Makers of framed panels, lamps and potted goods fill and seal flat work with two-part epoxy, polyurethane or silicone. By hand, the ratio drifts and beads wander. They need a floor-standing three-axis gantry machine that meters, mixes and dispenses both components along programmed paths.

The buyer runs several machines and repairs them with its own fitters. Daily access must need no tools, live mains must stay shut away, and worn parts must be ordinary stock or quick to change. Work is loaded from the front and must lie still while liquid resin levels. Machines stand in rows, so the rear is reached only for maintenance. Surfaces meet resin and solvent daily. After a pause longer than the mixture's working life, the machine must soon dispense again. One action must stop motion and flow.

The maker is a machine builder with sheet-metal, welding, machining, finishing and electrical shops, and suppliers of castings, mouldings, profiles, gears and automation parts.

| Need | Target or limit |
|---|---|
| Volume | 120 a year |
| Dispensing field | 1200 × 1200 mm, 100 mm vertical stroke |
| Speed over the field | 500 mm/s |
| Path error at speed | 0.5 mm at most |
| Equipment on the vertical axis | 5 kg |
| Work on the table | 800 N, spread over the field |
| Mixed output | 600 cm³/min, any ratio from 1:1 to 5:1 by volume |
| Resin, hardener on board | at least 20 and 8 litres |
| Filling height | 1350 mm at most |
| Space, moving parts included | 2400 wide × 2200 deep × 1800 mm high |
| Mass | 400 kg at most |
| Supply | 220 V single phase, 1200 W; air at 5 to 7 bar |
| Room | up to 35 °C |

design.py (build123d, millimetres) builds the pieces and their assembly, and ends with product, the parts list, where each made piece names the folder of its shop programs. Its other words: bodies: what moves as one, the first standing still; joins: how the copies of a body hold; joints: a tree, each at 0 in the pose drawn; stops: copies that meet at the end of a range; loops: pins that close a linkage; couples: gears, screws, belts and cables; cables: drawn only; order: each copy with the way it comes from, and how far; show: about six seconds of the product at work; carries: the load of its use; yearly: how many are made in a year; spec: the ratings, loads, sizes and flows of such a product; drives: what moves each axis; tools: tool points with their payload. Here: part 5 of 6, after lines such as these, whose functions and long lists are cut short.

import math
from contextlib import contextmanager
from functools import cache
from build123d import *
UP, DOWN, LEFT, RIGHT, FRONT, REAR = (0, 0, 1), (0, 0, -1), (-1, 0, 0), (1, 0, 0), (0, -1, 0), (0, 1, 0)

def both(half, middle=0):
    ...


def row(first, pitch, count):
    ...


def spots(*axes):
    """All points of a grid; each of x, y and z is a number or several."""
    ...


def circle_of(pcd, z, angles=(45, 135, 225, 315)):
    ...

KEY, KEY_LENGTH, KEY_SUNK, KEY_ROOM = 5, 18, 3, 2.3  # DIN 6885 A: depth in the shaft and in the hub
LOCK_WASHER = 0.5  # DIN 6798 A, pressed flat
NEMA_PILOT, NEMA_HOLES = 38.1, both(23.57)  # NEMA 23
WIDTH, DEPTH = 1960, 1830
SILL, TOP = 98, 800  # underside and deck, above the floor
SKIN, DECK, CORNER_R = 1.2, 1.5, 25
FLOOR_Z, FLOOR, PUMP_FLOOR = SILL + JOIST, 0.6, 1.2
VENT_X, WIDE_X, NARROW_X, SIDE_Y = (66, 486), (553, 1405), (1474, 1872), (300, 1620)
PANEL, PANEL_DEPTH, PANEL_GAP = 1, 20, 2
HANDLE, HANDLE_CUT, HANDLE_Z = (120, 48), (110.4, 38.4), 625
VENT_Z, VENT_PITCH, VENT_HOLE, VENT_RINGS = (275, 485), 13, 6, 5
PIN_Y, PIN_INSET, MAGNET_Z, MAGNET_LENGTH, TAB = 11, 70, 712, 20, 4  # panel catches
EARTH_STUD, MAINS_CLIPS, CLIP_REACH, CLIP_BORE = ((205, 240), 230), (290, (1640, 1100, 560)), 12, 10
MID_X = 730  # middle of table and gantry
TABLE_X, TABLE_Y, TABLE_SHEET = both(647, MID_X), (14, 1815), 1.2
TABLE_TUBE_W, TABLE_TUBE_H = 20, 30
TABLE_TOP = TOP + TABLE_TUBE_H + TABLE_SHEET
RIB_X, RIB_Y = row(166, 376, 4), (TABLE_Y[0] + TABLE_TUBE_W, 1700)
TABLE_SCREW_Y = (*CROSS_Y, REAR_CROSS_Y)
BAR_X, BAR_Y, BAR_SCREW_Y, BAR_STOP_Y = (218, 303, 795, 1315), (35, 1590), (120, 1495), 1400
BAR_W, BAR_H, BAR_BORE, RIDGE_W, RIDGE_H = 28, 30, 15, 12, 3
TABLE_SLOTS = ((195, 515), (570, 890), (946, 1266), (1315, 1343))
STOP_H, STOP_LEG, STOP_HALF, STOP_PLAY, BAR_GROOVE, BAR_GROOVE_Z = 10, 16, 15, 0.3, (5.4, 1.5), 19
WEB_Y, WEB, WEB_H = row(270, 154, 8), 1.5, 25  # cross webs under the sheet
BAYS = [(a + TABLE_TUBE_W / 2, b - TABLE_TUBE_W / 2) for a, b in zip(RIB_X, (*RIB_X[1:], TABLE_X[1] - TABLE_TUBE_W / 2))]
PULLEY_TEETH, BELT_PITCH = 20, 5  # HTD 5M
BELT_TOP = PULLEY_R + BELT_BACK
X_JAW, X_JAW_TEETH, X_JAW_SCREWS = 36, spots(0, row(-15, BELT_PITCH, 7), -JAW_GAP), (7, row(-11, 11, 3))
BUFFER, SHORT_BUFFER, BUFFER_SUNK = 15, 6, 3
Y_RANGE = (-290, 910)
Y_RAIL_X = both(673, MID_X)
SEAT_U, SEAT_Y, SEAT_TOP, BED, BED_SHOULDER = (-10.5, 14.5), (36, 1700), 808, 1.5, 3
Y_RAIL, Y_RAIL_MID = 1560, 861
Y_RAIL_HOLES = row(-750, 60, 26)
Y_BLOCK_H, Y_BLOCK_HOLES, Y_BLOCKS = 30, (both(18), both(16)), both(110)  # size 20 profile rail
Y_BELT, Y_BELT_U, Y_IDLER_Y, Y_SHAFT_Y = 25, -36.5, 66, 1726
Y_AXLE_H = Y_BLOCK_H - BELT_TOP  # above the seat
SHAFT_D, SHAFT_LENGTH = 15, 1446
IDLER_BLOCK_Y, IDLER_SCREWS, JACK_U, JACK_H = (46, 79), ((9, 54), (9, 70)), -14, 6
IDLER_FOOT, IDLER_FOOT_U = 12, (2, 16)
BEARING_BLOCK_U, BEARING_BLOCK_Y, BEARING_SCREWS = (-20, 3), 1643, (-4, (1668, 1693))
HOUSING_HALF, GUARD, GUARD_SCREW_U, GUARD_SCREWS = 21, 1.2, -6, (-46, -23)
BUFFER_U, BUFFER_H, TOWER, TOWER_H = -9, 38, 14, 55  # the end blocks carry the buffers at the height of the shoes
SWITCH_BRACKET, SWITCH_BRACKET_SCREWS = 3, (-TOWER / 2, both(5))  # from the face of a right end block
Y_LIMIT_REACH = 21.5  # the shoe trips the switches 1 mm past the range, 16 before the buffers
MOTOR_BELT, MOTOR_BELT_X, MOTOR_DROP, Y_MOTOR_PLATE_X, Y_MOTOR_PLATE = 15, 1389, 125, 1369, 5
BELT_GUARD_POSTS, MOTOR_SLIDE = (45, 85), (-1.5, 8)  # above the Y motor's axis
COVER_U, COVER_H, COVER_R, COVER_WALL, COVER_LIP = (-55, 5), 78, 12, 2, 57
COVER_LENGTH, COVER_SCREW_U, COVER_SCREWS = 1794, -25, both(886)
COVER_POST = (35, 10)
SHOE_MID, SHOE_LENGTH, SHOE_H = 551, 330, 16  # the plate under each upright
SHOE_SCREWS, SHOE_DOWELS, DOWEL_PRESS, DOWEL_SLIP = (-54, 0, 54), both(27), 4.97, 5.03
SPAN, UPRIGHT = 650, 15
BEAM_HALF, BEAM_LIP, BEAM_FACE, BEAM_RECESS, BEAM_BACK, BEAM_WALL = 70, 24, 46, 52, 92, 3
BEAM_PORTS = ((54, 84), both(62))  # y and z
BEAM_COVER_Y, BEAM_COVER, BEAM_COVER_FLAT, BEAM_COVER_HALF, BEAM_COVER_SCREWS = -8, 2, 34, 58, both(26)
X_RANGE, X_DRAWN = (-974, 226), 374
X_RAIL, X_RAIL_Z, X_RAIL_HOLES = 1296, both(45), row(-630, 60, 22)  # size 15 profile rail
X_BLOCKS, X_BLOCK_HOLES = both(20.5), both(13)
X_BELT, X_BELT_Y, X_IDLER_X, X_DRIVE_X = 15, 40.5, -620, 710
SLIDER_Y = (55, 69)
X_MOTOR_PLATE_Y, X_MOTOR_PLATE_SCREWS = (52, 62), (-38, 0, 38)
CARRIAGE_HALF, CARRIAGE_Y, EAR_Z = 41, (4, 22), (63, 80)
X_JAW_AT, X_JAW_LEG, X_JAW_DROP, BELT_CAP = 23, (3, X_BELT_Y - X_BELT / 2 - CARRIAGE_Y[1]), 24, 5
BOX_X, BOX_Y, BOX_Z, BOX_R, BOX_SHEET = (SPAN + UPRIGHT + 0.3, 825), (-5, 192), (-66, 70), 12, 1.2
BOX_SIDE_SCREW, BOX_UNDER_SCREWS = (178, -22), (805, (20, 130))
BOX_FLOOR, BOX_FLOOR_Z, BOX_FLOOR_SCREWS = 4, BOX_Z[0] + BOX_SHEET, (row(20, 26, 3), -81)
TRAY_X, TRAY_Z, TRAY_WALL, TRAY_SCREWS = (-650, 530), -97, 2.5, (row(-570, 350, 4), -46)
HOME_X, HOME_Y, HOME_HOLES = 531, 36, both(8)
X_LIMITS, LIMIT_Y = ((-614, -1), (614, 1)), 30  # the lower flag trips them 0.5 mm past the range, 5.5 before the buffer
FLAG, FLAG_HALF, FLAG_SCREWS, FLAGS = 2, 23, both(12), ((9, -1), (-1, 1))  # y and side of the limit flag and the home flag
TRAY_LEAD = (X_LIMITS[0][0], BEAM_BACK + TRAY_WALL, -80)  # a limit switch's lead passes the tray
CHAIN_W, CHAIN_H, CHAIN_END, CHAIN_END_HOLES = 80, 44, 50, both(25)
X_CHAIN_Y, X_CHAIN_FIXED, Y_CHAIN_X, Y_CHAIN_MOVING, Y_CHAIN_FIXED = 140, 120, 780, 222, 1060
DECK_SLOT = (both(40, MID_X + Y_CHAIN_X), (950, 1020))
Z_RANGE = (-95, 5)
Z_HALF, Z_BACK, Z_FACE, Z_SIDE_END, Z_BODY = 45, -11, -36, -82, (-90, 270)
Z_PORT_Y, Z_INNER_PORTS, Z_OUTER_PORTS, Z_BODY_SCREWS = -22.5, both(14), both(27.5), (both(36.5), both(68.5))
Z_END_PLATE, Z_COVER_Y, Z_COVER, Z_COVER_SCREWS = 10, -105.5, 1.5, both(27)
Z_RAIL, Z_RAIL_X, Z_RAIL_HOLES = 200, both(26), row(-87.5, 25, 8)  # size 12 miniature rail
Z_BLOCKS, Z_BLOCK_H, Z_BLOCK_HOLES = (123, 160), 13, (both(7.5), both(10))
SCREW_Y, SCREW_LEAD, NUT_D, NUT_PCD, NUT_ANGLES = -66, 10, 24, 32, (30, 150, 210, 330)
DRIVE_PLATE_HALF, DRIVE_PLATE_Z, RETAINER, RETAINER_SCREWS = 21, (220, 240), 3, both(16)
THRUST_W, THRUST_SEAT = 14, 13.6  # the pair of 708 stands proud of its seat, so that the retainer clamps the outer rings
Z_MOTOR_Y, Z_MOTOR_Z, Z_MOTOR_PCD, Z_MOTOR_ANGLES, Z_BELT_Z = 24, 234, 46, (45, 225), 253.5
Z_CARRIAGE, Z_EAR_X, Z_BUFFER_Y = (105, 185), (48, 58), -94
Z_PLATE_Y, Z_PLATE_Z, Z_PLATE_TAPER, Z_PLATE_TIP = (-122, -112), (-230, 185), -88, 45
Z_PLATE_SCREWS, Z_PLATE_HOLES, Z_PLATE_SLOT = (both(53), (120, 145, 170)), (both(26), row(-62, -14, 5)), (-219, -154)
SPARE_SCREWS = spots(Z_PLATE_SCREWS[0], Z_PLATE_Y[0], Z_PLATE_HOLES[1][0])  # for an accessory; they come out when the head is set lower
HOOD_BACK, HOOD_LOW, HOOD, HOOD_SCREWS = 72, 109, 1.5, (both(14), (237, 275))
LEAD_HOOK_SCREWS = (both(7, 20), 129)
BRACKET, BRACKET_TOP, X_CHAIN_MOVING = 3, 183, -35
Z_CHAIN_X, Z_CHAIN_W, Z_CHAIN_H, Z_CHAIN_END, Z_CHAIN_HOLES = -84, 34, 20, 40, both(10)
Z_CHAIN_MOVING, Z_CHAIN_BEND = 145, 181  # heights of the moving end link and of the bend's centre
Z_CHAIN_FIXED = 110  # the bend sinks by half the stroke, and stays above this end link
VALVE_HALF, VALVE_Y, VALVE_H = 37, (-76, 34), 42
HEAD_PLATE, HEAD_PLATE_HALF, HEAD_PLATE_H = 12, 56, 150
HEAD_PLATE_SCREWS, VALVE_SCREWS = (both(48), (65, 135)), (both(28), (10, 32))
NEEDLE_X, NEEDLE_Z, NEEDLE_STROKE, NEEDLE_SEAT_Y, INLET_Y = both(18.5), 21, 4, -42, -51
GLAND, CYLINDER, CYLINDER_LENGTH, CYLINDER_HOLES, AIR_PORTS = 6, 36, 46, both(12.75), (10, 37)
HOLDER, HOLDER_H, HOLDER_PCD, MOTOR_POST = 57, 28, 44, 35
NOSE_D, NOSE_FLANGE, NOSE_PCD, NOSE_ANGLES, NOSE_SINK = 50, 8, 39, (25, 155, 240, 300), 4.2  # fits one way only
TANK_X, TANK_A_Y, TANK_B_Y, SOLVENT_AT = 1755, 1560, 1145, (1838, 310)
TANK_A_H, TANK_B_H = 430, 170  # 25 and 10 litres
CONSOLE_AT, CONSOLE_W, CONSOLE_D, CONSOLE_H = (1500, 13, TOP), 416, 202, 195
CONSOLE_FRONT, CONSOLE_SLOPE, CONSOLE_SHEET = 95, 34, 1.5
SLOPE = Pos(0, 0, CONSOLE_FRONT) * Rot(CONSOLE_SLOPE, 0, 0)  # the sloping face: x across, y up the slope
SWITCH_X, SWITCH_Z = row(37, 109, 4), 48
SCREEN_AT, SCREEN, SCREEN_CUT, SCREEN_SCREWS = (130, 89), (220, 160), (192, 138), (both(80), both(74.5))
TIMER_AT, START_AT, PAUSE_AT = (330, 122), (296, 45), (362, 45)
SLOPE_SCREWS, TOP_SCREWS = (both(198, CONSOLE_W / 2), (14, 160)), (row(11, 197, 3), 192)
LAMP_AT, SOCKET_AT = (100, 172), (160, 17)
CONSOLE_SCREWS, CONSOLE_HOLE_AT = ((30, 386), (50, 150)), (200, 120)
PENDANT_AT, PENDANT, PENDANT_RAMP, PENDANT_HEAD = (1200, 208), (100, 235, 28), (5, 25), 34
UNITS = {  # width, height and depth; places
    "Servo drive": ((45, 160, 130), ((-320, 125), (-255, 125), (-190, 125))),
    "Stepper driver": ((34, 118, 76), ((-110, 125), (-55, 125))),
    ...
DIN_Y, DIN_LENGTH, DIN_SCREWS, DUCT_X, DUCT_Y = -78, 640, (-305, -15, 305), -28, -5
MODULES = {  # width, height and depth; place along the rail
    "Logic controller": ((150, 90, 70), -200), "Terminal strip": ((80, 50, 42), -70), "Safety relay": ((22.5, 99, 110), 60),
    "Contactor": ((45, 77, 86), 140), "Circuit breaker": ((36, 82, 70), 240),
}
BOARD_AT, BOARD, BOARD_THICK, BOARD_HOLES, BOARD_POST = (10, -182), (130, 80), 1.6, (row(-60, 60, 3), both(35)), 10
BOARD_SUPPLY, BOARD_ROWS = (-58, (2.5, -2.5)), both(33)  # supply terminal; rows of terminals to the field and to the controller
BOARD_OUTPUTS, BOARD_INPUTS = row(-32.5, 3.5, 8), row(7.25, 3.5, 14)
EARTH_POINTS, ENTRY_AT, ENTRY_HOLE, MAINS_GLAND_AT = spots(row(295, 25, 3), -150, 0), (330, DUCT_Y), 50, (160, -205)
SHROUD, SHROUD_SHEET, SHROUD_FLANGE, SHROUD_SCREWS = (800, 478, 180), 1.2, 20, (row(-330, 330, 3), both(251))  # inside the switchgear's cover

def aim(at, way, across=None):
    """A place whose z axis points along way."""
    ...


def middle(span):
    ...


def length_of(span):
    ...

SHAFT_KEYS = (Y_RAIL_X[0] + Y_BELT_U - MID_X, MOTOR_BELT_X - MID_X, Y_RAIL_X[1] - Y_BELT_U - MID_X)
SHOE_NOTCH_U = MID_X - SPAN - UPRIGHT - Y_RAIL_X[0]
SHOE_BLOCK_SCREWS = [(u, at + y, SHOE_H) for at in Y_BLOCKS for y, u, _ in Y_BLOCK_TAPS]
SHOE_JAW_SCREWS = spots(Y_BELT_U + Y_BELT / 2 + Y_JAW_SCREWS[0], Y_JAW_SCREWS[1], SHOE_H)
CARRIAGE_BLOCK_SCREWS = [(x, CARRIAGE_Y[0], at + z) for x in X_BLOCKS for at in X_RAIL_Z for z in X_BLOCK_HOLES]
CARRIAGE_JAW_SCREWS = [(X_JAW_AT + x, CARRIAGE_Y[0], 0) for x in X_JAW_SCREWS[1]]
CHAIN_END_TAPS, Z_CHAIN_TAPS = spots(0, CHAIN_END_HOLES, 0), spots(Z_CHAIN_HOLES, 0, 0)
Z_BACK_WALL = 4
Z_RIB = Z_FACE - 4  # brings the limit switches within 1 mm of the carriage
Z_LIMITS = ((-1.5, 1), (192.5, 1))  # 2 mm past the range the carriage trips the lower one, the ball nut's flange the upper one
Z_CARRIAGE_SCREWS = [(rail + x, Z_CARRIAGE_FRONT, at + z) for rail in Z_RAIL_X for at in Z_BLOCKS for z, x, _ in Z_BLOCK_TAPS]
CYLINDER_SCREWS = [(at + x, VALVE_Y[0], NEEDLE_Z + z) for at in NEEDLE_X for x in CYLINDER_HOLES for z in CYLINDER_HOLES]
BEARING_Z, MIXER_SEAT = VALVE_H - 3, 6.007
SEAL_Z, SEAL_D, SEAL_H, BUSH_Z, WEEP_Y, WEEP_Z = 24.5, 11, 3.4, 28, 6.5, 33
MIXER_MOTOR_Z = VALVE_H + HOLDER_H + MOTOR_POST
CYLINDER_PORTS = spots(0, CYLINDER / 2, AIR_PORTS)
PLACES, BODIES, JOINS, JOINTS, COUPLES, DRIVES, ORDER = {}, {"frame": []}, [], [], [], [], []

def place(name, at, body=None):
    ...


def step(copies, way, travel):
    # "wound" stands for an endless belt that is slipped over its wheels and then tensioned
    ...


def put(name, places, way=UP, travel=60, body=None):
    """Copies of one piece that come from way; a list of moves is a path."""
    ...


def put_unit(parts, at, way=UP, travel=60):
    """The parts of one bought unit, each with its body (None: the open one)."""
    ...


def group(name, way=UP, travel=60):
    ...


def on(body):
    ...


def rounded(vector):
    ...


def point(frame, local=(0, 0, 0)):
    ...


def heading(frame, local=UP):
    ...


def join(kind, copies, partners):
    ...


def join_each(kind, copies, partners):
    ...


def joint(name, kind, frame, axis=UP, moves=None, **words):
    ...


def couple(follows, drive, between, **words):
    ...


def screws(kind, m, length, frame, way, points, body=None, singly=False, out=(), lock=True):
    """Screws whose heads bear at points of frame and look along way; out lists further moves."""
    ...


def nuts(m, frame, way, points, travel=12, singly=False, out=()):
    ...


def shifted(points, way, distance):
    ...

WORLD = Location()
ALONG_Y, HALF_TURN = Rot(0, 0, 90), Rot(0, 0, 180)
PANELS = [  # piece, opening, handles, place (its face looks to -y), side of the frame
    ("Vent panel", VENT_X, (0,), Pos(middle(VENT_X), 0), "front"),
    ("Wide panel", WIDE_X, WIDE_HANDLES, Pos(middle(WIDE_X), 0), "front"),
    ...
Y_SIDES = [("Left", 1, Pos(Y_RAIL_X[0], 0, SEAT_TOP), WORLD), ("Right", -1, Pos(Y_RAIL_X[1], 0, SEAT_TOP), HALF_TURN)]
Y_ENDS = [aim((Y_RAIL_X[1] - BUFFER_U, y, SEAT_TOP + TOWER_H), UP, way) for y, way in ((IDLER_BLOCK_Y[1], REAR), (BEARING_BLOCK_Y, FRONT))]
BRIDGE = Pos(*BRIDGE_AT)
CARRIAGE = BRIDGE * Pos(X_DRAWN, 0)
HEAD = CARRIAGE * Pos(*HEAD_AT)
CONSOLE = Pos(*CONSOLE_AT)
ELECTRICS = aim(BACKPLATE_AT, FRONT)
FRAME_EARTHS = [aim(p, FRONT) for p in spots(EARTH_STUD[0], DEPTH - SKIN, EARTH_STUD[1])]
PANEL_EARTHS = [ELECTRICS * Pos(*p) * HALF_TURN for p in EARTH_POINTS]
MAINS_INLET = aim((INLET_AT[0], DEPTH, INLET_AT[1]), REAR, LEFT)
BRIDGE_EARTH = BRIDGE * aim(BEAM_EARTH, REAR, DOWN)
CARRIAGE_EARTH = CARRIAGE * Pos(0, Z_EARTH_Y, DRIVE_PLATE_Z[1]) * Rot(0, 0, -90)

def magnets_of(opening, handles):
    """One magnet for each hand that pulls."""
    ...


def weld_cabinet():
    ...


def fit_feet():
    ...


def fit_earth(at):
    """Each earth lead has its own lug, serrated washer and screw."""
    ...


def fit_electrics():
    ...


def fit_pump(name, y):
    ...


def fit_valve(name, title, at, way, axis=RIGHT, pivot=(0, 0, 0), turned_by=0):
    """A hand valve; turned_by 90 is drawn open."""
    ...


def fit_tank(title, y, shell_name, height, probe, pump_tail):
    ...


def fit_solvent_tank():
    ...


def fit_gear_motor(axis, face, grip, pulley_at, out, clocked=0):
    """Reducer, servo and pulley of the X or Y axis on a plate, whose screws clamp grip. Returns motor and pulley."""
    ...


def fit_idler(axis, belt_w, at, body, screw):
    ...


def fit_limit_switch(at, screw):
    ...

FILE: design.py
def fit_y_axis():
    shaft_at = Pos(MID_X, Y_SHAFT_Y, SEAT_TOP + Y_AXLE_H)
    keys = [shaft_at * aim((x, 0, KEY_SUNK - SHAFT_D / 2), DOWN) for x in SHAFT_KEYS]
    for side, _, seat, _ in Y_SIDES:
        join("glue", put(f"{side} rail bed", seat, "poured"), [f"{side} seat-1"])
    for _, _, seat, _ in Y_SIDES:
        rail = seat * Pos(0, Y_RAIL_MID) * ALONG_Y
        put("Y rail", rail)
        screws("Cap", 5, 16, rail, UP, spots(Y_RAIL_HOLES, 0, 9))
        for y in both(Y_BLOCKS[1], SHOE_MID):
            put("Y block", seat * Pos(0, y) * ALONG_Y, [[0, SEAT_Y[1] - y, 0], [0, 0, 100]], body="bridge")
    motor_face = aim((Y_MOTOR_PLATE_X, Y_SHAFT_Y, SEAT_TOP + Y_AXLE_H - MOTOR_DROP), RIGHT, DOWN)
    motor, motor_pulley = fit_gear_motor("Y", motor_face, Y_MOTOR_PLATE, MOTOR_BELT_X - Y_MOTOR_PLATE_X, [[0, 0, -120], [-200, 0, 0], [0, 200, 0]], -45)
    with group("cross shaft"):
        put("Cross shaft", shaft_at, body="y shaft")
        put("Shaft key", keys[1], DOWN, body="y shaft")
        driven, = put("Shaft pulley", shaft_at * aim((SHAFT_KEYS[1], 0, 0), RIGHT, UP), RIGHT, 90, "y shaft")
        belt_copy, = put("Y motor belt", shaft_at * aim((SHAFT_KEYS[1], 0, 0), RIGHT, DOWN), "wound")  # hung on before the bearing
        for (side, s, seat, _), key in zip(Y_SIDES, keys[::2]):
            centre, outward = seat * Pos(0, Y_SHAFT_Y, Y_AXLE_H), (-s, 0, 0)
            put(f"{side} bearing block", centre, outward)
            put_unit({"Shaft bearing inner": "y shaft", "Shaft bearing outer": None},  # a push fit; the pulley's hub bears on the inner ring
                     centre * aim((s * BEARING_BLOCK_U[0], 0, 0), (s, 0, 0)), outward)
            put("Shaft key", key, DOWN, body="y shaft")
            put("Y pulley", centre * aim((s * Y_BELT_U, 0, 0), (s, 0, 0), UP), outward, body="y shaft")
        screws("Set", 4, 5, shaft_at, UP, spots(SHAFT_KEYS, 0, SHAFT_D / 2 + 5), "y shaft")
    joint("y shaft", "hinge", shaft_at, RIGHT)
    couple("y reducer", "y shaft", [motor_pulley, driven], ratio=1, belt=belt_copy)
    plate, way_in = Pos(motor_face.position) * Pos(Y_MOTOR_PLATE, 0), [[40, 0, 0], [0, 0, -200], [-300, 0, 0], [0, 200, 0]]
    put("Motor post", [plate * aim(p, RIGHT) for p in spots(0, 0, BELT_GUARD_POSTS)], way_in)
    put("Belt guard", plate * Pos(MOTOR_POST, 0), way_in)
    screws("Button", 4, 8, plate, RIGHT, spots(MOTOR_POST + GUARD, 0, BELT_GUARD_POSTS), out=way_in)
    for n, (side, s, seat, _) in enumerate(Y_SIDES, 1):
        screws("Cap", 6, 30, seat, UP, spots(s * BEARING_SCREWS[0], BEARING_SCREWS[1], 22))
        put(f"{side} idler block", seat)
        screws("Cap", 5, 20, seat, UP, [(s * u, y, IDLER_FOOT) for u, y in IDLER_SCREWS])
        screws("Cap", 5, 30, seat, FRONT, [(s * JACK_U, DEPTH / 2 + COVER_SCREWS[0] - COVER_POST[1] / 2, JACK_H)])
        axle = seat * aim((s * Y_BELT_U, Y_IDLER_Y, Y_AXLE_H), (s, 0, 0))
        wheel = fit_idler("Y", Y_BELT, axle, f"y idler {n}", 35)
        belt_copy, = put("Y belt", axle, "threaded")
        couple("y shaft", "y", [f"Y pulley-{n}", f"Y belt clamp-{n}"], ratio=-360 / (PULLEY_TEETH * BELT_PITCH), belt=belt_copy)
        couple(f"y idler {n}", "y shaft", [wheel, f"Y pulley-{n}"], ratio=s, belt=belt_copy)
        put("Bridge buffer", seat * aim((s * BUFFER_U, IDLER_BLOCK_Y[1], BUFFER_H), REAR), REAR, 10)
        put("Bridge buffer", seat * aim((s * BUFFER_U, BEARING_BLOCK_Y, BUFFER_H), FRONT), FRONT, 10)
    for end, at in zip(("front", "rear"), Y_ENDS):
        with group(f"{end} y limit"):
            put("Switch bracket", at)
            fit_limit_switch(at * aim((Y_LIMIT_REACH, 0, 0), DOWN), 8)
        screws("Cap", 3, 8, at, UP, spots(*SWITCH_BRACKET_SCREWS, SWITCH_BRACKET))
    guard = Pos(Y_RAIL_X[1], Y_SHAFT_Y, SEAT_TOP + Y_AXLE_H)
    put("Pulley guard", guard)
    screws("Button", 3, 6, guard, UP, spots(-GUARD_SCREW_U, GUARD_SCREWS, HOUSING_HALF + GUARD))
    joint("y", "slide", Pos(MID_X, SHOE_MID, SEAT_TOP + Y_AXLE_H), REAR, "bridge", range=list(Y_RANGE))
    DRIVES.append({"joint": "y", "by": motor, "rated": 360, "peak": 720, "speed": 500})


def fit_table():
    tubes_z, half, under, ribs = TOP + TABLE_TUBE_H / 2, TABLE_TUBE_W / 2, TABLE_TOP - TABLE_SHEET, []
    with group("table"):
        top = put("Table top", (0, 0, under))
        end_ys = (TABLE_Y[0] + half, TABLE_Y[1] - half)
        ends = join("weld", put("Table end tube", spots(TABLE_X[0] + TABLE_SHEET, end_ys, tubes_z), DOWN), top)
        join_each("weld", put("Table tube cap", spots((TABLE_X[0], TABLE_X[1] - TABLE_SHEET), end_ys, tubes_z), DOWN), 2 * ends)
        edges = [Pos(x, RIB_Y[0], tubes_z) * ALONG_Y for x in (TABLE_X[0] + half, TABLE_X[1] - half)]
        sides = join("weld", put("Table side tube", edges, DOWN), top + ends[:1])
        for x in RIB_X:
            ribs += join("weld", put("Table rib", Pos(x, 0, tubes_z) * ALONG_Y, DOWN), top + ends[:1])
            join("weld", put("Table sleeve", spots(x, TABLE_SCREW_Y, TOP), DOWN), ribs[-1:])  # tacked
        for bay, walls in zip(BAYS, zip(ribs, [*ribs[1:], sides[1]])):
            short = bay is BAYS[-1]
            join("weld", put("Short slot channel" if short else "Slot channel", spots(bay[0], BAR_SCREW_Y, under), DOWN), [*top, *walls])  # tight all round
            if not short:
                join("weld", put("Table web", spots(bay[0], WEB_Y, under), DOWN), walls)
    screws("Button", 6, 50, WORLD, UP, spots(RIB_X, TABLE_SCREW_Y, TABLE_TOP))
    for x in BAR_X:
        window = next(end for _, end in TABLE_SLOTS if end > x)
        put("Slot nut", spots(x, BAR_SCREW_Y, under), [[window - x, 0, 0], [0, 0, 60]])
    bars = put("Fixture bar", spots(BAR_X, 0, TABLE_TOP))
    screws("Button", 5, 40, WORLD, UP, spots(BAR_X, BAR_SCREW_Y, TABLE_TOP + BAR_H))
    reach = [y + s * (STOP_HALF + 4.75) - BAR_STOP_Y for y, s in zip(BAR_SCREW_Y, (1, -1))]  # from one screw head to the other
    for n, (x, bar) in enumerate(zip(BAR_X, bars), 1):
        at, body = Pos(x, BAR_STOP_Y, TABLE_TOP + BAR_H), f"bar stop {n}"
        put("Bar stop", at, body=body)
        screw, = screws("Set", 5, 10, at, RIGHT, [(BAR_W / 2 - BAR_GROOVE[1] + 10, 0, BAR_GROOVE_Z - BAR_H)], body, lock=False)
        joint(body, "slide", at, REAR, range=reach, holds_by=[screw, bar])

def fit_bridge():
    shoes = [seat * Pos(0, SHOE_MID, Y_BLOCK_H) * turn for _, _, seat, turn in Y_SIDES]
    motor_face = BRIDGE * aim((X_DRIVE_X, X_MOTOR_PLATE_Y[1], 0), FRONT)
    rails = [BRIDGE * aim((0, BEAM_FACE, z), FRONT) for z in X_RAIL_Z]
    clamp = CARRIAGE * Pos(X_JAW_AT, X_BELT_Y - X_BELT / 2, BELT_TOP) * Rot(0, 0, -90)
    with group("bridge"):
        uprights = put("Right upright", BRIDGE * Pos(SPAN, 0))
        put("X motor plate", motor_face, RIGHT)
        screws("Cap", 5, 20, BRIDGE, LEFT, spots(SPAN + 6, middle(X_MOTOR_PLATE_Y), X_MOTOR_PLATE_SCREWS))
        put("Beam", BRIDGE, LEFT)
        screws("Cap", 6, 25, BRIDGE, RIGHT, spots(SPAN + UPRIGHT - 6.5, *BEAM_PORTS))
        for rail in rails:
            put("X rail", rail, FRONT)
            screws("Cap", 4, 16, rail, UP, spots(X_RAIL_HOLES, 0, 7.2))
        put("Tension slider", BRIDGE * Pos(X_IDLER_X, SLIDER_Y[0]), LEFT)
        idler = fit_idler("X", X_BELT, BRIDGE * aim((X_IDLER_X, X_BELT_Y, 0), REAR), "x idler", 30)
        motor, wheel = fit_gear_motor("X", motor_face, 5, X_MOTOR_PLATE_Y[1] - X_BELT_Y, [[100, 0, 0]])
        # The belt goes through the upright's window and over both wheels while the slider is loose; it is clamped before the blocks come.
        belt_copy, = put("X belt", BRIDGE * aim((X_IDLER_X, X_BELT_Y, 0), FRONT), "wound")
        with on("carriage"):
            put("X belt clamp", clamp, FRONT)
            put("Belt cap", clamp, [[0, 0, 3], [0, -60, 0]])
            screws("Cap", 4, 12, clamp, UP, spots(*X_JAW_SCREWS, BELT_CAP), out=[[0, -60, 0]])
            for rail in rails:
                put("X block", [rail * Pos(X_DRAWN + x, 0) for x in X_BLOCKS], LEFT, SPAN + X_DRAWN + 60)
        uprights = put("Left upright", BRIDGE * Pos(-SPAN, 0), LEFT) + uprights
        screws("Cap", 6, 25, BRIDGE, LEFT, spots(6.5 - SPAN - UPRIGHT, *BEAM_PORTS))
        screws("Cap", 5, 25, BRIDGE, LEFT, [(6 - SPAN - UPRIGHT, middle(SLIDER_Y), 0)])
        for at, s in zip(shoes, (1, -1)):
            shoe = put("Shoe", at, (-s, 0, 0))
            join("press", put("Dowel", [at * aim((SHOE_NOTCH_U - 12, y, SHOE_H / 2), RIGHT) for y in SHOE_DOWELS], (s, 0, 0)), shoe)
            screws("Cap", 6, 20, at, RIGHT, spots(SHOE_NOTCH_U + UPRIGHT - 6.5, SHOE_SCREWS, SHOE_H / 2), out=[[s * 20, 0, 0]])
            put("Short buffer", BRIDGE * aim((-s * (SPAN + BUFFER_SUNK), middle(CARRIAGE_Y), 0), (s, 0, 0)), (s, 0, 0), 10)
    for at, s in zip(shoes, (1, -1)):
        screws("Cap", 5, 16, at, UP, shifted(SHOE_BLOCK_SCREWS, DOWN, 5), out=[[0, 0, 60], [-s * 200, 0, 0]])
        put("Y belt clamp", at * Pos(Y_BELT_U + Y_BELT / 2, 0), [[0, 0, -5], [-s * 60, 0, 0]])
        screws("Cap", 5, 25, at, UP, SHOE_JAW_SCREWS)
    put("Chain tray", BRIDGE, REAR)
    put("Tray grommet", BRIDGE * aim(TRAY_LEAD, REAR), [[0, 10, 0], [0, 0, 200]])
    screws("Button", 4, 10, BRIDGE, REAR, spots(TRAY_SCREWS[0], BEAM_BACK + TRAY_WALL, TRAY_SCREWS[1]))
    home = BRIDGE * Pos(HOME_X, HOME_Y, BEAM_HALF)
    put("Home switch", home)
    screws("Button", 3, 10, home, UP, spots(HOME_HOLES, 0, 6))
    for x, s in X_LIMITS:
        fit_limit_switch(BRIDGE * aim((x, LIMIT_Y, -BEAM_HALF), DOWN, (s, 0, 0)), 8)
    fit_earth(BRIDGE_EARTH)
    with on("carriage"):
        put("X carriage", CARRIAGE, FRONT)
        screws("Cap", 5, 20, CARRIAGE, FRONT, shifted(CARRIAGE_JAW_SCREWS, REAR, 6))
        screws("Cap", 4, 16, CARRIAGE, FRONT, shifted(CARRIAGE_BLOCK_SCREWS, REAR, 7))
        for y, s in FLAGS:
            put("Switch flag", CARRIAGE * Pos(0, y, s * (EAR_Z[1] + FLAG / 2)), (0, 0, s))
            screws("Button", 3, 8, CARRIAGE, (0, 0, s), spots(FLAG_SCREWS, y, s * (EAR_Z[1] + FLAG)))
    joint("x", "slide", CARRIAGE * Pos(0, X_BELT_Y), RIGHT, "carriage", range=list(X_RANGE))
    couple("x reducer", "x", [wheel, "X belt clamp-1"], ratio=-360 / (PULLEY_TEETH * BELT_PITCH), belt=belt_copy)
    couple("x idler", "x reducer", [idler, wheel], ratio=-1, belt=belt_copy)
    DRIVES.append({"joint": "x", "by": motor, "rated": 180, "peak": 540, "speed": 500})
    put("Beam cover", BRIDGE, FRONT)
    screws("Button", 4, 8, BRIDGE, FRONT, spots(both(SPAN + UPRIGHT / 2), BEAM_COVER_Y, BEAM_COVER_SCREWS))
    put("Box floor", BRIDGE, RIGHT)
    screws("Button", 4, 10, BRIDGE, RIGHT, spots(SPAN + UPRIGHT + BOX_FLOOR, *BOX_FLOOR_SCREWS))
    with group("motor box", RIGHT, 180):
        shell = put("Box shell", BRIDGE)
        join("weld", put("Box front", BRIDGE * Pos(BOX_X[0], BOX_Y[0]), FRONT) + put("Box back", BRIDGE * Pos(BOX_X[0], BOX_Y[1]), REAR), shell)
    screws("Button", 4, 6, BRIDGE, RIGHT, [(BOX_X[1], *BOX_SIDE_SCREW)])
    screws("Button", 4, 6, BRIDGE, DOWN, spots(*BOX_UNDER_SCREWS, BOX_Z[0]))


def fit_z_axis():
    top, low = DRIVE_PLATE_Z[1], Z_BODY[0]
    screw_axis, motor_face = CARRIAGE * Pos(0, SCREW_Y), CARRIAGE * Pos(0, Z_MOTOR_Y, Z_MOTOR_Z)
    put("Z body", CARRIAGE, FRONT)
    screws("Cap", 5, 16, CARRIAGE, FRONT, spots(Z_BODY_SCREWS[0], Z_BACK - Z_BACK_WALL, Z_BODY_SCREWS[1]))
    for z, s in Z_LIMITS:
        fit_limit_switch(CARRIAGE * aim((0, Z_RIB, z), FRONT, (0, 0, s)), 10)
    for x in Z_RAIL_X:
        rail = CARRIAGE * aim((x, Z_FACE, Z_RAIL / 2), FRONT, UP)
        put("Z rail", rail, FRONT)
        screws("Cap", 3, 8, rail, UP, spots(Z_RAIL_HOLES, 0, 3.5))
        put("Z block", [rail * Pos(z - Z_RAIL / 2, 0) for z in Z_BLOCKS], UP, 180, "slide")
    with on("slide"):
        put("Z carriage", CARRIAGE, FRONT)
        screws("Cap", 3, 35, CARRIAGE, FRONT, shifted(Z_CARRIAGE_SCREWS, REAR, 22))
        nut_at = screw_axis * Pos(0, 0, Z_CARRIAGE[1])
        spindle, nut = step([place("Ball screw", screw_axis * Rot(0, 0, -90), "z screw"), place("Ball nut", nut_at)], UP, 380)
        screws("Cap", 4, 16, nut_at, UP, circle_of(NUT_PCD, 10, NUT_ANGLES))
    with group("z drive plate"):
        put("Z drive plate", CARRIAGE * Pos(0, 0, top))
        motor = put_unit({"Z motor": None, "Z motor rotor": "z rotor", "Z brake": None, "Z encoder": None}, motor_face, DOWN)
        screws("Cap", 4, 20, motor_face, DOWN, circle_of(Z_MOTOR_PCD, -6, Z_MOTOR_ANGLES), singly=True)
        put("Lock washer", [motor_face * Pos(*p) for p in circle_of(Z_MOTOR_PCD, top - Z_MOTOR_Z, Z_MOTOR_ANGLES)])
        nuts(4, motor_face, UP, circle_of(Z_MOTOR_PCD, top - Z_MOTOR_Z + LOCK_WASHER, Z_MOTOR_ANGLES))
        put("Upper stop post", CARRIAGE * aim((0, Z_BUFFER_Y, DRIVE_PLATE_Z[0]), DOWN), DOWN)
        put("Buffer", CARRIAGE * aim((0, Z_BUFFER_Y, DRIVE_PLATE_Z[0] - 10), DOWN), DOWN)
    screws("Cap", 5, 25, CARRIAGE, UP, spots(Z_INNER_PORTS, Z_PORT_Y, top - 6))
    thrust = screw_axis * Pos(0, 0, top - THRUST_SEAT)
    put_unit({"Thrust bearing inner": "z screw", "Thrust bearing outer": None}, thrust)
    put("Lock nut", thrust * Pos(0, 0, THRUST_W), body="z screw")
    put("Bearing retainer", thrust * Pos(0, 0, THRUST_W))
    screws("Button", 3, 8, thrust, UP, spots(RETAINER_SCREWS, 0, THRUST_W + RETAINER))
    put("Screw pulley", screw_axis * Pos(0, 0, Z_BELT_Z) * Rot(0, 0, -90), body="z screw")
    screws("Set", 3, 6, screw_axis, FRONT, [(0, -8.5, Z_BELT_Z)], "z screw")
    inner, _ = put_unit({"Tail bearing inner": "z screw", "Tail bearing outer": None}, screw_axis * Pos(0, 0, low - 7), DOWN)
    join("press", [inner], [spindle])  # the screw's k5 journal is drawn at its nominal size
    with group("z bottom plate", DOWN):
        put("Z bottom plate", CARRIAGE * Pos(0, 0, low))
        put("Lower stop post", CARRIAGE * Pos(0, Z_BUFFER_Y, low))
        put("Buffer", CARRIAGE * Pos(0, Z_BUFFER_Y, low + 80))
    screws("Cap", 5, 16, CARRIAGE, DOWN, spots(Z_OUTER_PORTS, Z_PORT_Y, low - 5))
    put("Z motor pulley", motor_face * Pos(0, 0, Z_BELT_Z - Z_MOTOR_Z), body="z rotor")
    screws("Set", 3, 6, motor_face, RIGHT, [(9.5, 0, Z_BELT_Z - Z_MOTOR_Z)], "z rotor")
    belt_copy, = put("Z belt", screw_axis * Pos(0, 0, Z_BELT_Z) * ALONG_Y, "wound")
    fit_earth(CARRIAGE_EARTH)
    put("Z top plate", CARRIAGE * Pos(0, 0, Z_BODY[1]))
    screws("Cap", 5, 16, CARRIAGE, UP, spots(Z_OUTER_PORTS, Z_PORT_Y, Z_BODY[1] + 5))
    put("Z cover", CARRIAGE * Pos(0, Z_COVER_Y), FRONT)
    screws("Button", 3, 8, CARRIAGE, FRONT, spots(Z_COVER_SCREWS, Z_COVER_Y - Z_COVER, (low - Z_END_PLATE / 2, Z_BODY[1] + Z_END_PLATE / 2)))
    with group("z hood", REAR, 100):
        join("weld", put("Z hood", CARRIAGE), put("Chain bracket", CARRIAGE, REAR))
        put("Lead hook", CARRIAGE * Pos(0, HOOD_BACK), REAR)
        screws("Button", 3, 6, CARRIAGE, FRONT, spots(LEAD_HOOK_SCREWS[0], HOOD_BACK - HOOD, LEAD_HOOK_SCREWS[1]))
    screws("Button", 3, 8, CARRIAGE, REAR, spots(HOOD_SCREWS[0], HOOD_BACK, HOOD_SCREWS[1]))
    joint("z", "slide", screw_axis * Pos(0, 0, middle(Z_CARRIAGE)), moves="slide", range=list(Z_RANGE))
    joint("z screw", "hinge", screw_axis * Pos(0, 0, top - 7))
    joint("z rotor", "hinge", motor_face)
    couple("z screw", "z", [spindle, nut], ratio=-360 / SCREW_LEAD, unit=True)
    couple("z rotor", "z screw", ["Z motor pulley-1", "Screw pulley-1"], ratio=1, belt=belt_copy)
    DRIVES.append({"joint": "z", "by": motor[:2], "rated": 170, "peak": 510, "speed": 300, "brake": True})
    with on("slide"):
        (left, right), zs = Z_PLATE_SCREWS
        put("Z plate", CARRIAGE, FRONT)
        put("Z chain plate", CARRIAGE * Pos(0, Z_PLATE_Y[0], Z_CHAIN_MOVING), FRONT)
        screws("Cap", 5, 20, CARRIAGE, FRONT, spots(left, Z_PLATE_Y[0] - BRACKET, zs) + spots(right, Z_PLATE_Y[0], zs))
        screws("Cap", 4, 8, CARRIAGE, FRONT, SPARE_SCREWS)


def fit_head():
    holder_top, motor_face = VALVE_H + HOLDER_H, HEAD * aim((0, 0, MIXER_MOTOR_Z), DOWN)
    with group("head", FRONT):
        body = put("Valve body", HEAD)
        put("Nose gasket", HEAD * Pos(0, 0, NOSE_FLANGE), DOWN)
        put("Nose", HEAD, DOWN)
        screws("Cap", 4, 12, HEAD, DOWN, circle_of(NOSE_PCD, NOSE_SINK, NOSE_ANGLES))
        join("press", put("Needle seat", [HEAD * aim(p, REAR) for p in spots(NEEDLE_X, NEEDLE_SEAT_Y, NEEDLE_Z)], FRONT), body)
        join("press", put("Mixer seal", HEAD * Pos(0, 0, SEAL_Z)), body)
        put("Seal bush", HEAD)
        with group("mixer shaft"):
            shaft = put("Mixer shaft", HEAD, body="mixer")
            for z in (BEARING_Z, BEARING_Z + 6):
                inner, _ = put_unit({"Mixer bearing inner": "mixer", "Mixer bearing outer": None}, HEAD * Pos(0, 0, z))
                join("press", [inner], shaft)
        put("Bearing holder", HEAD * Pos(0, 0, VALVE_H))
        screws("Cap", 4, 30, HEAD, UP, circle_of(HOLDER_PCD, holder_top - 6, row(0, 90, 4)))
        put("Mixer coupling", HEAD * Pos(0, 0, holder_top + 1), body="mixer")
        put("Motor post", [HEAD * Pos(*p) for p in spots(NEMA_HOLES, NEMA_HOLES, holder_top)])
        motor = put_unit({"Mixer motor": None, "Mixer motor rotor": "mixer"}, motor_face)
        screws("Cap", 4, 12, motor_face, DOWN, spots(NEMA_HOLES, NEMA_HOLES, -5))
        screws("Set", 4, 6, HEAD, RIGHT, [(8.5, 0, holder_top + 7), (9.5, 0, holder_top + 20)], "mixer")
        put("Rod seal", [HEAD * aim(p, REAR) for p in spots(NEEDLE_X, VALVE_Y[0], NEEDLE_Z)], FRONT)
        put("Gland plate", HEAD * Pos(0, VALVE_Y[0]), FRONT)
        for title, x in zip(("resin needle", "hardener needle"), NEEDLE_X):
            face = HEAD * aim((x, VALVE_Y[0] - GLAND, NEEDLE_Z), FRONT)
            with group(title, FRONT):
                cylinder = put_unit({"Needle cylinder": None, "Needle piston": title, "Adjuster ring": None}, face)
                put("Needle", face * Rot(180, 0, 0), REAR, body=title)
                put("Air fitting", [face * aim(p, REAR) for p in CYLINDER_PORTS])
            joint(title, "slide", face, range=[0, NEEDLE_STROKE])
            DRIVES.append({"joint": title, "by": cylinder[:2], "rated": 110, "peak": 150, "speed": 100})
        screws("Cap", 4, 60, HEAD, FRONT, shifted(CYLINDER_SCREWS, FRONT, GLAND + CYLINDER_LENGTH))
        for s in (-1, 1):
            put("Check valve", HEAD * aim((s * VALVE_HALF, 0, NEEDLE_Z), (s, 0, 0), UP), (s, 0, 0))
        put("Resin elbow", HEAD * aim((VALVE_HALF, INLET_Y, NEEDLE_Z), RIGHT, UP), RIGHT)
        fit_valve("Resin cock", "resin cock", HEAD * aim((-VALVE_HALF, INLET_Y, NEEDLE_Z), LEFT, UP), LEFT, UP, (0, 0, 46))
        put("Head plate", HEAD, REAR)
        screws("Cap", 5, 16, HEAD, REAR, spots(VALVE_SCREWS[0], VALVE_Y[1] + HEAD_PLATE - 6, VALVE_SCREWS[1]))
    screws("Cap", 5, 20, HEAD, FRONT, spots(HEAD_PLATE_SCREWS[0], VALVE_Y[1], HEAD_PLATE_SCREWS[1]))
    put_unit({"Mixing tube": None, "Mixing element": "mixer"}, HEAD, DOWN, 40)
    put("Mixer nut", HEAD, DOWN, 200)
    joint("mixer", "hinge", HEAD * Pos(0, 0, BEARING_Z + 6))
    DRIVES.append({"joint": "mixer", "by": motor, "rated": 0.3, "peak": 0.8, "speed": 12000})


def fit_chains():
    put("Slot grommet", (*map(middle, DECK_SLOT), TOP))
    ends = [("frame", Pos(MID_X + Y_CHAIN_X, Y_CHAIN_FIXED, TOP) * ALONG_Y, DECK),
            ("bridge", BRIDGE * Pos(Y_CHAIN_X, Y_CHAIN_MOVING, BOX_FLOOR_Z + BOX_FLOOR) * ALONG_Y, BOX_FLOOR),
            ("bridge", BRIDGE * Pos(X_CHAIN_FIXED, X_CHAIN_Y, TRAY_Z + TRAY_WALL), TRAY_WALL),
            ("carriage", CARRIAGE * Pos(X_CHAIN_MOVING, X_CHAIN_Y, BRACKET_TOP), BRACKET)]
    for body, at, sheet in ends:
        put("Chain end", at, body=body)
        screws("Button", 5, 8 if sheet < 3 else 10, at, DOWN, shifted(CHAIN_END_TAPS, DOWN, sheet), body, out=[[0, -300, -150], [520, 0, 0]] * (body == "frame"))
    for body, y, z, way in (("carriage", HOOD_BACK, Z_CHAIN_FIXED, FRONT), ("slide", Z_PLATE_Y[0], Z_CHAIN_MOVING, REAR)):
        at = CARRIAGE * aim((Z_CHAIN_X, y, z), way, UP)
        put("Z chain end", at, LEFT, body=body)
        screws("Button", 4, 8, at, DOWN, shifted(Z_CHAIN_TAPS, DOWN, BRACKET), body)


def fit_switch(at, housing, knob, title, legend=True, **move):
    way = heading(at)
    if legend:
        put_unit({"Legend holder": None, "Legend label": None}, at, way)
    seat = at * Pos(0, 0, 1.5 if legend else 0)
    step([place(housing, seat), place(knob, seat * Rot(0, 0, 45), title)], way, 60)
    put("Switch ring", at * aim((0, 0, -CONSOLE_SHEET), DOWN), heading(at, DOWN), 50)
    joint(title, frame=seat, axis=DOWN, **move)


def fit_console():
    slope, t = CONSOLE * SLOPE, CONSOLE_SHEET
    front = [CONSOLE * aim((x, 0, SWITCH_Z), FRONT) for x in SWITCH_X]
    socket = CONSOLE * aim((CONSOLE_W, *SOCKET_AT), RIGHT)
    push = {"kind": "slide", "range": [0, 3]}
    with group("console"):
        shell = put("Console shell", CONSOLE)
        join("crimp", put("Clinch nut", [CONSOLE * Pos(*p) for p in spots(*TOP_SCREWS, CONSOLE_H - 2 * t)], DOWN, 10), shell)
        for side, at, x, way in zip(("left", "right"), (0, CONSOLE_W), SLOPE_SCREWS[0], (LEFT, RIGHT)):
            with group(f"console {side} side", way):
                cheek = put(f"Console {side} side", CONSOLE * Pos(at, 0))
                join("crimp", put("Clinch nut", [slope * Pos(x, y, -2 * t) for y in SLOPE_SCREWS[1]], heading(slope, DOWN), 10), cheek)
            join("weld", cheek, shell)
    screws("Button", 5, 12, CONSOLE, UP, spots(*CONSOLE_SCREWS, t), singly=True)
    nuts(5, CONSOLE, DOWN, spots(*CONSOLE_SCREWS, -DECK), 90, singly=True)
    put("Console grommet", CONSOLE * Pos(*CONSOLE_HOLE_AT, t), UP, 10)
    fit_switch(front[0], "Selector", "Selector knob", "power selector", kind="hinge", range=[0, 90])
    fit_switch(front[1], "Emergency stop", "Emergency stop head", "emergency stop", kind="slide", range=[0, 5])
    fit_switch(front[2], "Push button", "Purge cap", "purge button", **push)
    fit_switch(front[3], "Push button", "Reset cap", "reset button", legend=False, **push)
    put("Pendant socket", socket, RIGHT)
    put("Socket ring", socket * aim((0, 0, -t), DOWN), LEFT, 12)
    with group("console panel", heading(slope), 100):
        panel = put("Console panel", CONSOLE)
        screen = slope * Pos(*SCREEN_AT)
        put_unit({"Touch panel": None, "Touch glass": None}, screen, heading(slope))
        screws("Button", 3, 6, screen, DOWN, spots(*SCREEN_SCREWS, -t))
        timer, foil = put_unit({"Timer": None, "Timer face": None}, slope * Pos(*TIMER_AT), heading(slope), 70)
        join("glue", [foil], join("snap", [timer], panel))
        fit_switch(slope * Pos(*START_AT), "Push button", "Start cap", "start button", **push)
        fit_switch(slope * Pos(*PAUSE_AT), "Push button", "Pause cap", "pause button", **push)
        put("Signal lamp", CONSOLE * Pos(*LAMP_AT, CONSOLE_H))
        put("Socket ring", CONSOLE * aim((*LAMP_AT, CONSOLE_H - t), DOWN), DOWN, 16)
    screws("Button", 3, 6, slope, UP, spots(*SLOPE_SCREWS, 0))
    screws("Cap", 3, 6, CONSOLE, UP, spots(*TOP_SCREWS, CONSOLE_H))
    put("Pendant plug", socket, RIGHT)
    join("rests", put_unit({"Pendant": None, "Pendant keypad": None}, Pos(*PENDANT_AT, TABLE_TOP))[:1], ["Table top-1"])


def fit_covers():
    with group("switchgear cover", FRONT, 420):
        cover = put("Switchgear cover", ELECTRICS)
        join("weld", put("Switchgear vent end", ELECTRICS * Pos(-SHROUD[0] / 2 - SHROUD_SHEET, 0), LEFT)
             + put("Switchgear blank end", ELECTRICS * Pos(SHROUD[0] / 2, 0), RIGHT), cover)
    screws("Button", 4, 6, ELECTRICS, UP, spots(*SHROUD_SCREWS, SHROUD_SHEET))  # bare metal on bare metal earths it
    for x, (side, _, _, turn) in zip(Y_RAIL_X, Y_SIDES):
        at = Pos(x, DEPTH / 2, TOP) * turn
        with group(f"{side.lower()} y cover", UP, 90):
            ends = (Pos(0, COVER_LENGTH / 2), Pos(sum(COVER_U), -COVER_LENGTH / 2) * HALF_TURN)
            join("weld", put("Y cover", at), put("Y cover cap", [at * end for end in ends]))
        screws("Button", 4, 10, at, UP, spots(COVER_SCREW_U, COVER_SCREWS, COVER_H))
    for name, opening, handles, at, side in PANELS:
        out = heading(at, FRONT)
        magnets = put("Magnet", [at * aim((x, PANEL + MAGNET_LENGTH, MAGNET_Z), FRONT) for x in magnets_of(opening, handles)], out)
        with group(f"{side} {name.lower()}", [[0, 0, 3.5], [60 * c for c in rounded(out)]]):
            panel = put(name, at)
            join("snap", put("Handle", [at * aim((x, 0, HANDLE_Z), FRONT) for x in handles], out), panel)
        join("magnet", panel, magnets)


weld_cabinet()
fit_feet()
fit_electrics()
resin_inlet = fit_pump("Resin pump", TANK_A_Y)
hardener_inlet = fit_pump("Hardener pump", TANK_B_Y)
fit_tank("resin", TANK_A_Y, "Large tank shell", TANK_A_H, "Long float switch", resin_inlet)
fit_tank("hardener", TANK_B_Y, "Small tank shell", TANK_B_H, "Short float switch", hardener_inlet)
fit_solvent_tank()
fit_y_axis()
fit_table()
with on("bridge"):
    fit_bridge()
with on("carriage"):
    fit_z_axis()
with on("slide"):
    fit_head()
fit_chains()
fit_console()
fit_covers()


# ================================================================ cables, hoses and energy chains
CABLES = []
GREY_CABLE, BLACK_CABLE, PALE_HOSE, RED_HOSE = "#8d9093 plastic", "black rubber", "#ececec plastic", "#f2573a plastic"
EARTH_WIRE = "green-yellow plastic"


def lay(d, finish, *legs):
    CABLES.append({"d": d, "finish": finish, "through": [p for leg in legs for p in leg]})


def via(body, frame, *points):
    return [[body, point(frame, p)] for p in points]


def fixed(*points):
    return via("frame", WORLD, *points)


def unit_port(name, v=0, n=0):
    (_, _, d), places = UNITS[name]
    return places[n][0], places[n][1] + v, d + 8


def module_port(name, u=0, end=1):
    (_, h, d), x = MODULES[name]
    return x + u, DIN_Y + end * 0.375 * h, 0.7 * d


def board_port(u, v):
    return BOARD_AT[0] + u, BOARD_AT[1] + v, BOARD_POST + BOARD_THICK + 8


def into_duct(port, toward):
    """From a terminal on the backplate over its neighbours into the duct."""
    u, v, w = port
    side, over = math.copysign(1, v - DUCT_Y), max(w + 22, 122 * (v < DIN_Y))
    return [port, (u, v - side * 6, over), (u, DUCT_Y + side * 8, over - 4), (u, DUCT_Y, 48), (u + math.copysign(14, toward - u), DUCT_Y, 28)]


def panel_wire(d, finish, start, end):
    lay(d, finish, via("frame", ELECTRICS, *into_duct(start, end[0]), *into_duct(end, start[0])[::-1]))


def through_entry(side=1):
    """Out of the switchgear's cover through the backplate, and along behind it."""
    u, v = ENTRY_AT
    return via("frame", ELECTRICS, (u - 6, v, 20), (u, v, 0), (u, v, -25), (u + side * 35, v, -58), (side * 450, v, -60))


def from_panel(port, side=1):
    along = [(u, DUCT_Y, 26) for u in (port[0] + 40, port[0] + 120, ENTRY_AT[0] - 45)]
    return via("frame", ELECTRICS, *into_duct(port, along[-1][0]), *along) + through_entry(side)


def y_chain(lane):
    loop = [(800, -408), (890, -305), (820, -205), (700, -133), (480, -66), (313, -41), (Y_CHAIN_MOVING + CHAIN_END / 2, -39)]
    return fixed((MID_X + Y_CHAIN_X + lane, Y_CHAIN_FIXED + CHAIN_END / 2, TOP + CHAIN_H / 2)) + [
        [*p, REAR] if k == 0 else p for k, p in enumerate(via("bridge", BRIDGE, *[(Y_CHAIN_X + lane, y, z) for y, z in loop]))]


def x_chain(lane):
    low, high = TRAY_Z + TRAY_WALL + CHAIN_H / 2, BRACKET_TOP + CHAIN_H / 2
    loop = [(-625, low), (-690, -12), (-660, 48), (-604, 104), (-521, 144), (-404, 175), (-284, 196), (X_CHAIN_MOVING - CHAIN_END / 2, high)]
    return via("bridge", BRIDGE, (X_CHAIN_FIXED - CHAIN_END / 2, X_CHAIN_Y + lane, low)) + [
        [*p, LEFT] if k == 0 else p for k, p in enumerate(via("carriage", CARRIAGE, *[(x, X_CHAIN_Y + lane, z) for x, z in loop]))]


def z_chain(lane):
    """Up from the hood's bracket, over half a circle, and down to the slide."""
    x, runs = Z_CHAIN_X + lane, (HOOD_BACK - Z_CHAIN_H / 2, Z_PLATE_Y[0] + Z_CHAIN_H / 2)
    bend = [(x, middle(runs) + y, Z_CHAIN_BEND + z) for y, z, _ in circle_of(length_of(runs), 0, row(0, 30, 6))]
    start, = via("carriage", CARRIAGE, (x, runs[0], Z_CHAIN_FIXED + Z_CHAIN_END / 2))
    end, = via("slide", CARRIAGE, (x, runs[1], Z_CHAIN_MOVING + Z_CHAIN_END / 2))
    return [[*start, UP], *via("carriage", CARRIAGE, *bend), [*end, DOWN]]


def to_box(lane):
    """Up through the deck and along the Y chain into the motor box."""
    x = MID_X + Y_CHAIN_X + lane
    return (fixed((x, 940, 640), (x, 975, 770), (x, 995, 812), (x, 1035, 823)) + y_chain(lane)
            + via("bridge", BRIDGE, (Y_CHAIN_X + lane, 196, -39)))


def to_carriage(lane):
    """On under the X motor, along the tray and through the X chain."""
    y, spread = X_CHAIN_Y - lane, lane / 3
    sag = [(762 + spread, 172 - spread, -52), (728, y + 4, spread - 76), (680, y, spread - 93), (630, y, spread - 98), (580, y, -90)]
    return (to_box(lane) + via("bridge", BRIDGE, *sag, (535, y, -84), (480, y, -80), (160, y, -72))
            + x_chain(-lane) + via("carriage", CARRIAGE, (-8, y, BRACKET_TOP + CHAIN_H / 2)))


def hose_loop(drop):
    """The free loop from the X chain round the right of the Z body."""
    return via("carriage", CARRIAGE, (110, 138, 198 - drop), (196, 90, 176 - drop), (219, 10, 172 - drop)) + via("slide", CARRIAGE, (182, -80, 201 - drop))


def at_lug(lug):
    body = "bridge" if lug is BRIDGE_EARTH else "carriage" if lug is CARRIAGE_EARTH else "frame"
    return via(body, lug, (0, -28, 8), (0, -13, LOCK_WASHER + 1))

def wire_cabinet():
    def on_floor(aside):
        x, z = MAINS_CLIPS[0] + CLIP_REACH + aside, FLOOR_Z + FLOOR + CLIP_BORE / 2 + 1
        return [[*p, FRONT] for p in fixed(*[(x, y + 20 * s, z) for y in MAINS_CLIPS[1] for s in (1, -1)])] + fixed(
            (x + 60, 480 + aside, z + 4), (x + 200, 470 + aside, z + 10), (1000, 470 + aside, z + 14))

    def mains_cable(aside):
        """From inside the inlet's boot to inside the switchgear's cover."""
        u, v = MAINS_GLAND_AT
        return (via("frame", MAINS_INLET, (-aside, -12, -52), (-aside, -12, -70), (-aside, -12, -85)) + on_floor(aside)
                + via("frame", ELECTRICS, (u + aside - 15, v - 20, -85), (u + aside, v, -45), (u + aside, v, -25), (u + aside, v, 12)))

    def from_earth(lug):
        return at_lug(lug)[::-1] + via("frame", lug, (0, -70, 30), (0, -115, 34)) + through_entry()

    lay(10, GREY_CABLE, mains_cable(0))  # the sheath of the mains cores
    lay(2.8, EARTH_WIRE, via("frame", MAINS_INLET, (0, -16, -37), (0, -20, -45.5), (0, -26, -46), (-10, -45, -44)), at_lug(FRAME_EARTHS[0]))
    lay(3.5, EARTH_WIRE, at_lug(FRAME_EARTHS[1])[::-1], fixed((290, 1750, 175)), on_floor(10), fixed((1400, 480, 250)), from_earth(PANEL_EARTHS[0])[::-1])
    for start, lug, way in zip(PANEL_EARTHS[1:], (BRIDGE_EARTH, CARRIAGE_EARTH), (
            to_box(-20) + via("bridge", BRIDGE, (720, 165, -50), (660, 125, -46)),
            to_carriage(-20) + via("carriage", CARRIAGE, (-8, 110, 160), (-24, 88, 104), (-28, 72, 97), (-34, 56, 112), (-34, 56, 225)))):
        lay(3.5, EARTH_WIRE, from_earth(start), fixed((1470, 460, 470)), way, at_lug(lug))
    for k, colour in ((-1, "brown plastic"), (1, "blue plastic")):
        u, v, w = unit_port("Mains filter", -18)
        lay(2.8, colour, via("frame", MAINS_INLET, (-7 * k, -12, -37)), mains_cable(2 * k), via("frame", ELECTRICS, (u - 45, v, w + 20), (u + 3 * k, v, w)))
        panel_wire(2.8, colour, unit_port("Mains filter", 14 + 5 * k), module_port("Circuit breaker", 10 * k, -1))
        panel_wire(2.8, colour, module_port("Circuit breaker", 10 * k), module_port("Contactor", 15 * k))
        panel_wire(2.8, colour, module_port("Circuit breaker", 10 * k), unit_port("Control supply", -55 + 6 * k))
    for n, limits in enumerate((5, 3, 7)):
        panel_wire(7, BLACK_CABLE, module_port("Contactor", 5, -1), unit_port("Servo drive", 50, n))
        panel_wire(6, GREY_CABLE, unit_port("Motion controller", 10 * n), unit_port("Servo drive", 10, n))
        panel_wire(4, GREY_CABLE, board_port(BOARD_INPUTS[limits], BOARD_ROWS[1]), unit_port("Servo drive", -10, n))  # limit switches
    panel_wire(7, BLACK_CABLE, module_port("Contactor", 15, -1), unit_port("Motor supply", -70))
    for driver, n in (("Stepper driver", 0), ("Stepper driver", 1), ("Mixer driver", 0)):
        panel_wire(6, BLACK_CABLE, unit_port("Motor supply", -40), unit_port(driver, 0, n))
        panel_wire(5, GREY_CABLE, module_port("Logic controller", 50), unit_port(driver, 25, n))
    panel_wire(6, BLACK_CABLE, unit_port("Control supply", -20), module_port("Terminal strip", 35))
    for port in (module_port("Logic controller", 70), module_port("Safety relay", -5), unit_port("Motion controller", -10)):
        panel_wire(5, BLACK_CABLE, module_port("Terminal strip", -25), port)
    feeds = (module_port("Safety relay", -5, -1), module_port("Terminal strip", 25, -1))
    for feed, v, colour in zip(feeds, BOARD_SUPPLY[1], ("red plastic", "black plastic")):
        panel_wire(2, colour, feed, board_port(BOARD_SUPPLY[0], v))
    panel_wire(5, GREY_CABLE, module_port("Safety relay", 5), module_port("Contactor", -5))
    for u, pin in ((20, BOARD_OUTPUTS[3]), (50, BOARD_INPUTS[7])):
        panel_wire(4, GREY_CABLE, module_port("Logic controller", u, -1), board_port(pin, BOARD_ROWS[1]))
    panel_wire(6, GREY_CABLE, module_port("Logic controller", -40, -1), unit_port("Motion controller", -20))
    for z in VENT_Z:
        lay(5, BLACK_CABLE, from_panel(module_port("Terminal strip", -35), -1), fixed((400, 120, z), (middle(VENT_X) + 60, 45, z)))


def wire_console():
    hole = via("frame", CONSOLE, (*CONSOLE_HOLE_AT, -90), (*CONSOLE_HOLE_AT, -10), (*CONSOLE_HOLE_AT, 20))
    backs = [(CONSOLE * aim((x, 0, SWITCH_Z), FRONT), 46) for x in SWITCH_X] + [
        (CONSOLE * SLOPE * Pos(*at), depth) for at, depth in ((START_AT, 46), (PAUSE_AT, 46), (TIMER_AT, 65), (SCREEN_AT, 30))] + [
        (CONSOLE * Pos(*LAMP_AT, CONSOLE_H), 14), (CONSOLE * aim((CONSOLE_W, *SOCKET_AT), RIGHT), 10)]
    special = {1: module_port("Safety relay", 0, -1), 3: module_port("Safety relay", 5, -1), 9: unit_port("Motion controller", 25)}  # stop, reset, pendant
    for k, (at, depth) in enumerate(backs):
        port = special.get(k, module_port("Logic controller", 10 * k - 70))
        lay(5, GREY_CABLE, from_panel(port), hole, via("frame", at, (5, 0, -depth - 18), (5, 0, -depth)))
    ferrites = [((1243, -12, 812), (1251, -12, 778)), ((1992, 186, 770), (1992, 196, 732))]
    lay(6, GREY_CABLE, fixed((PENDANT_AT[0] + 20, PENDANT_AT[1] - PENDANT[1] / 2 - 36, TABLE_TOP + 16), (1230, 8, 846), *ferrites[0],
                             (1267, -12, 721), (1313, -14, 611), (1318, -12, 536), (1347, -12, 443), (1358, -12, 361), (1397, -12, 254),
                             (1477, -12, 168), (1563, -14, 99), (1690, -35, 48), (1832, -88, 9), (1950, -40, 75), (1985, -20, 160),
                             (1985, 100, 215), (1985, 146, 379), (1985, 130, 566), (1988, 200, 662), *ferrites[1][::-1], (1984, 175, 808),
                             (CONSOLE_AT[0] + CONSOLE_W + 42, CONSOLE_AT[1] + SOCKET_AT[0], TOP + SOCKET_AT[1])))
    for ends in ferrites:
        lay(15, GREY_CABLE, fixed(*ends))
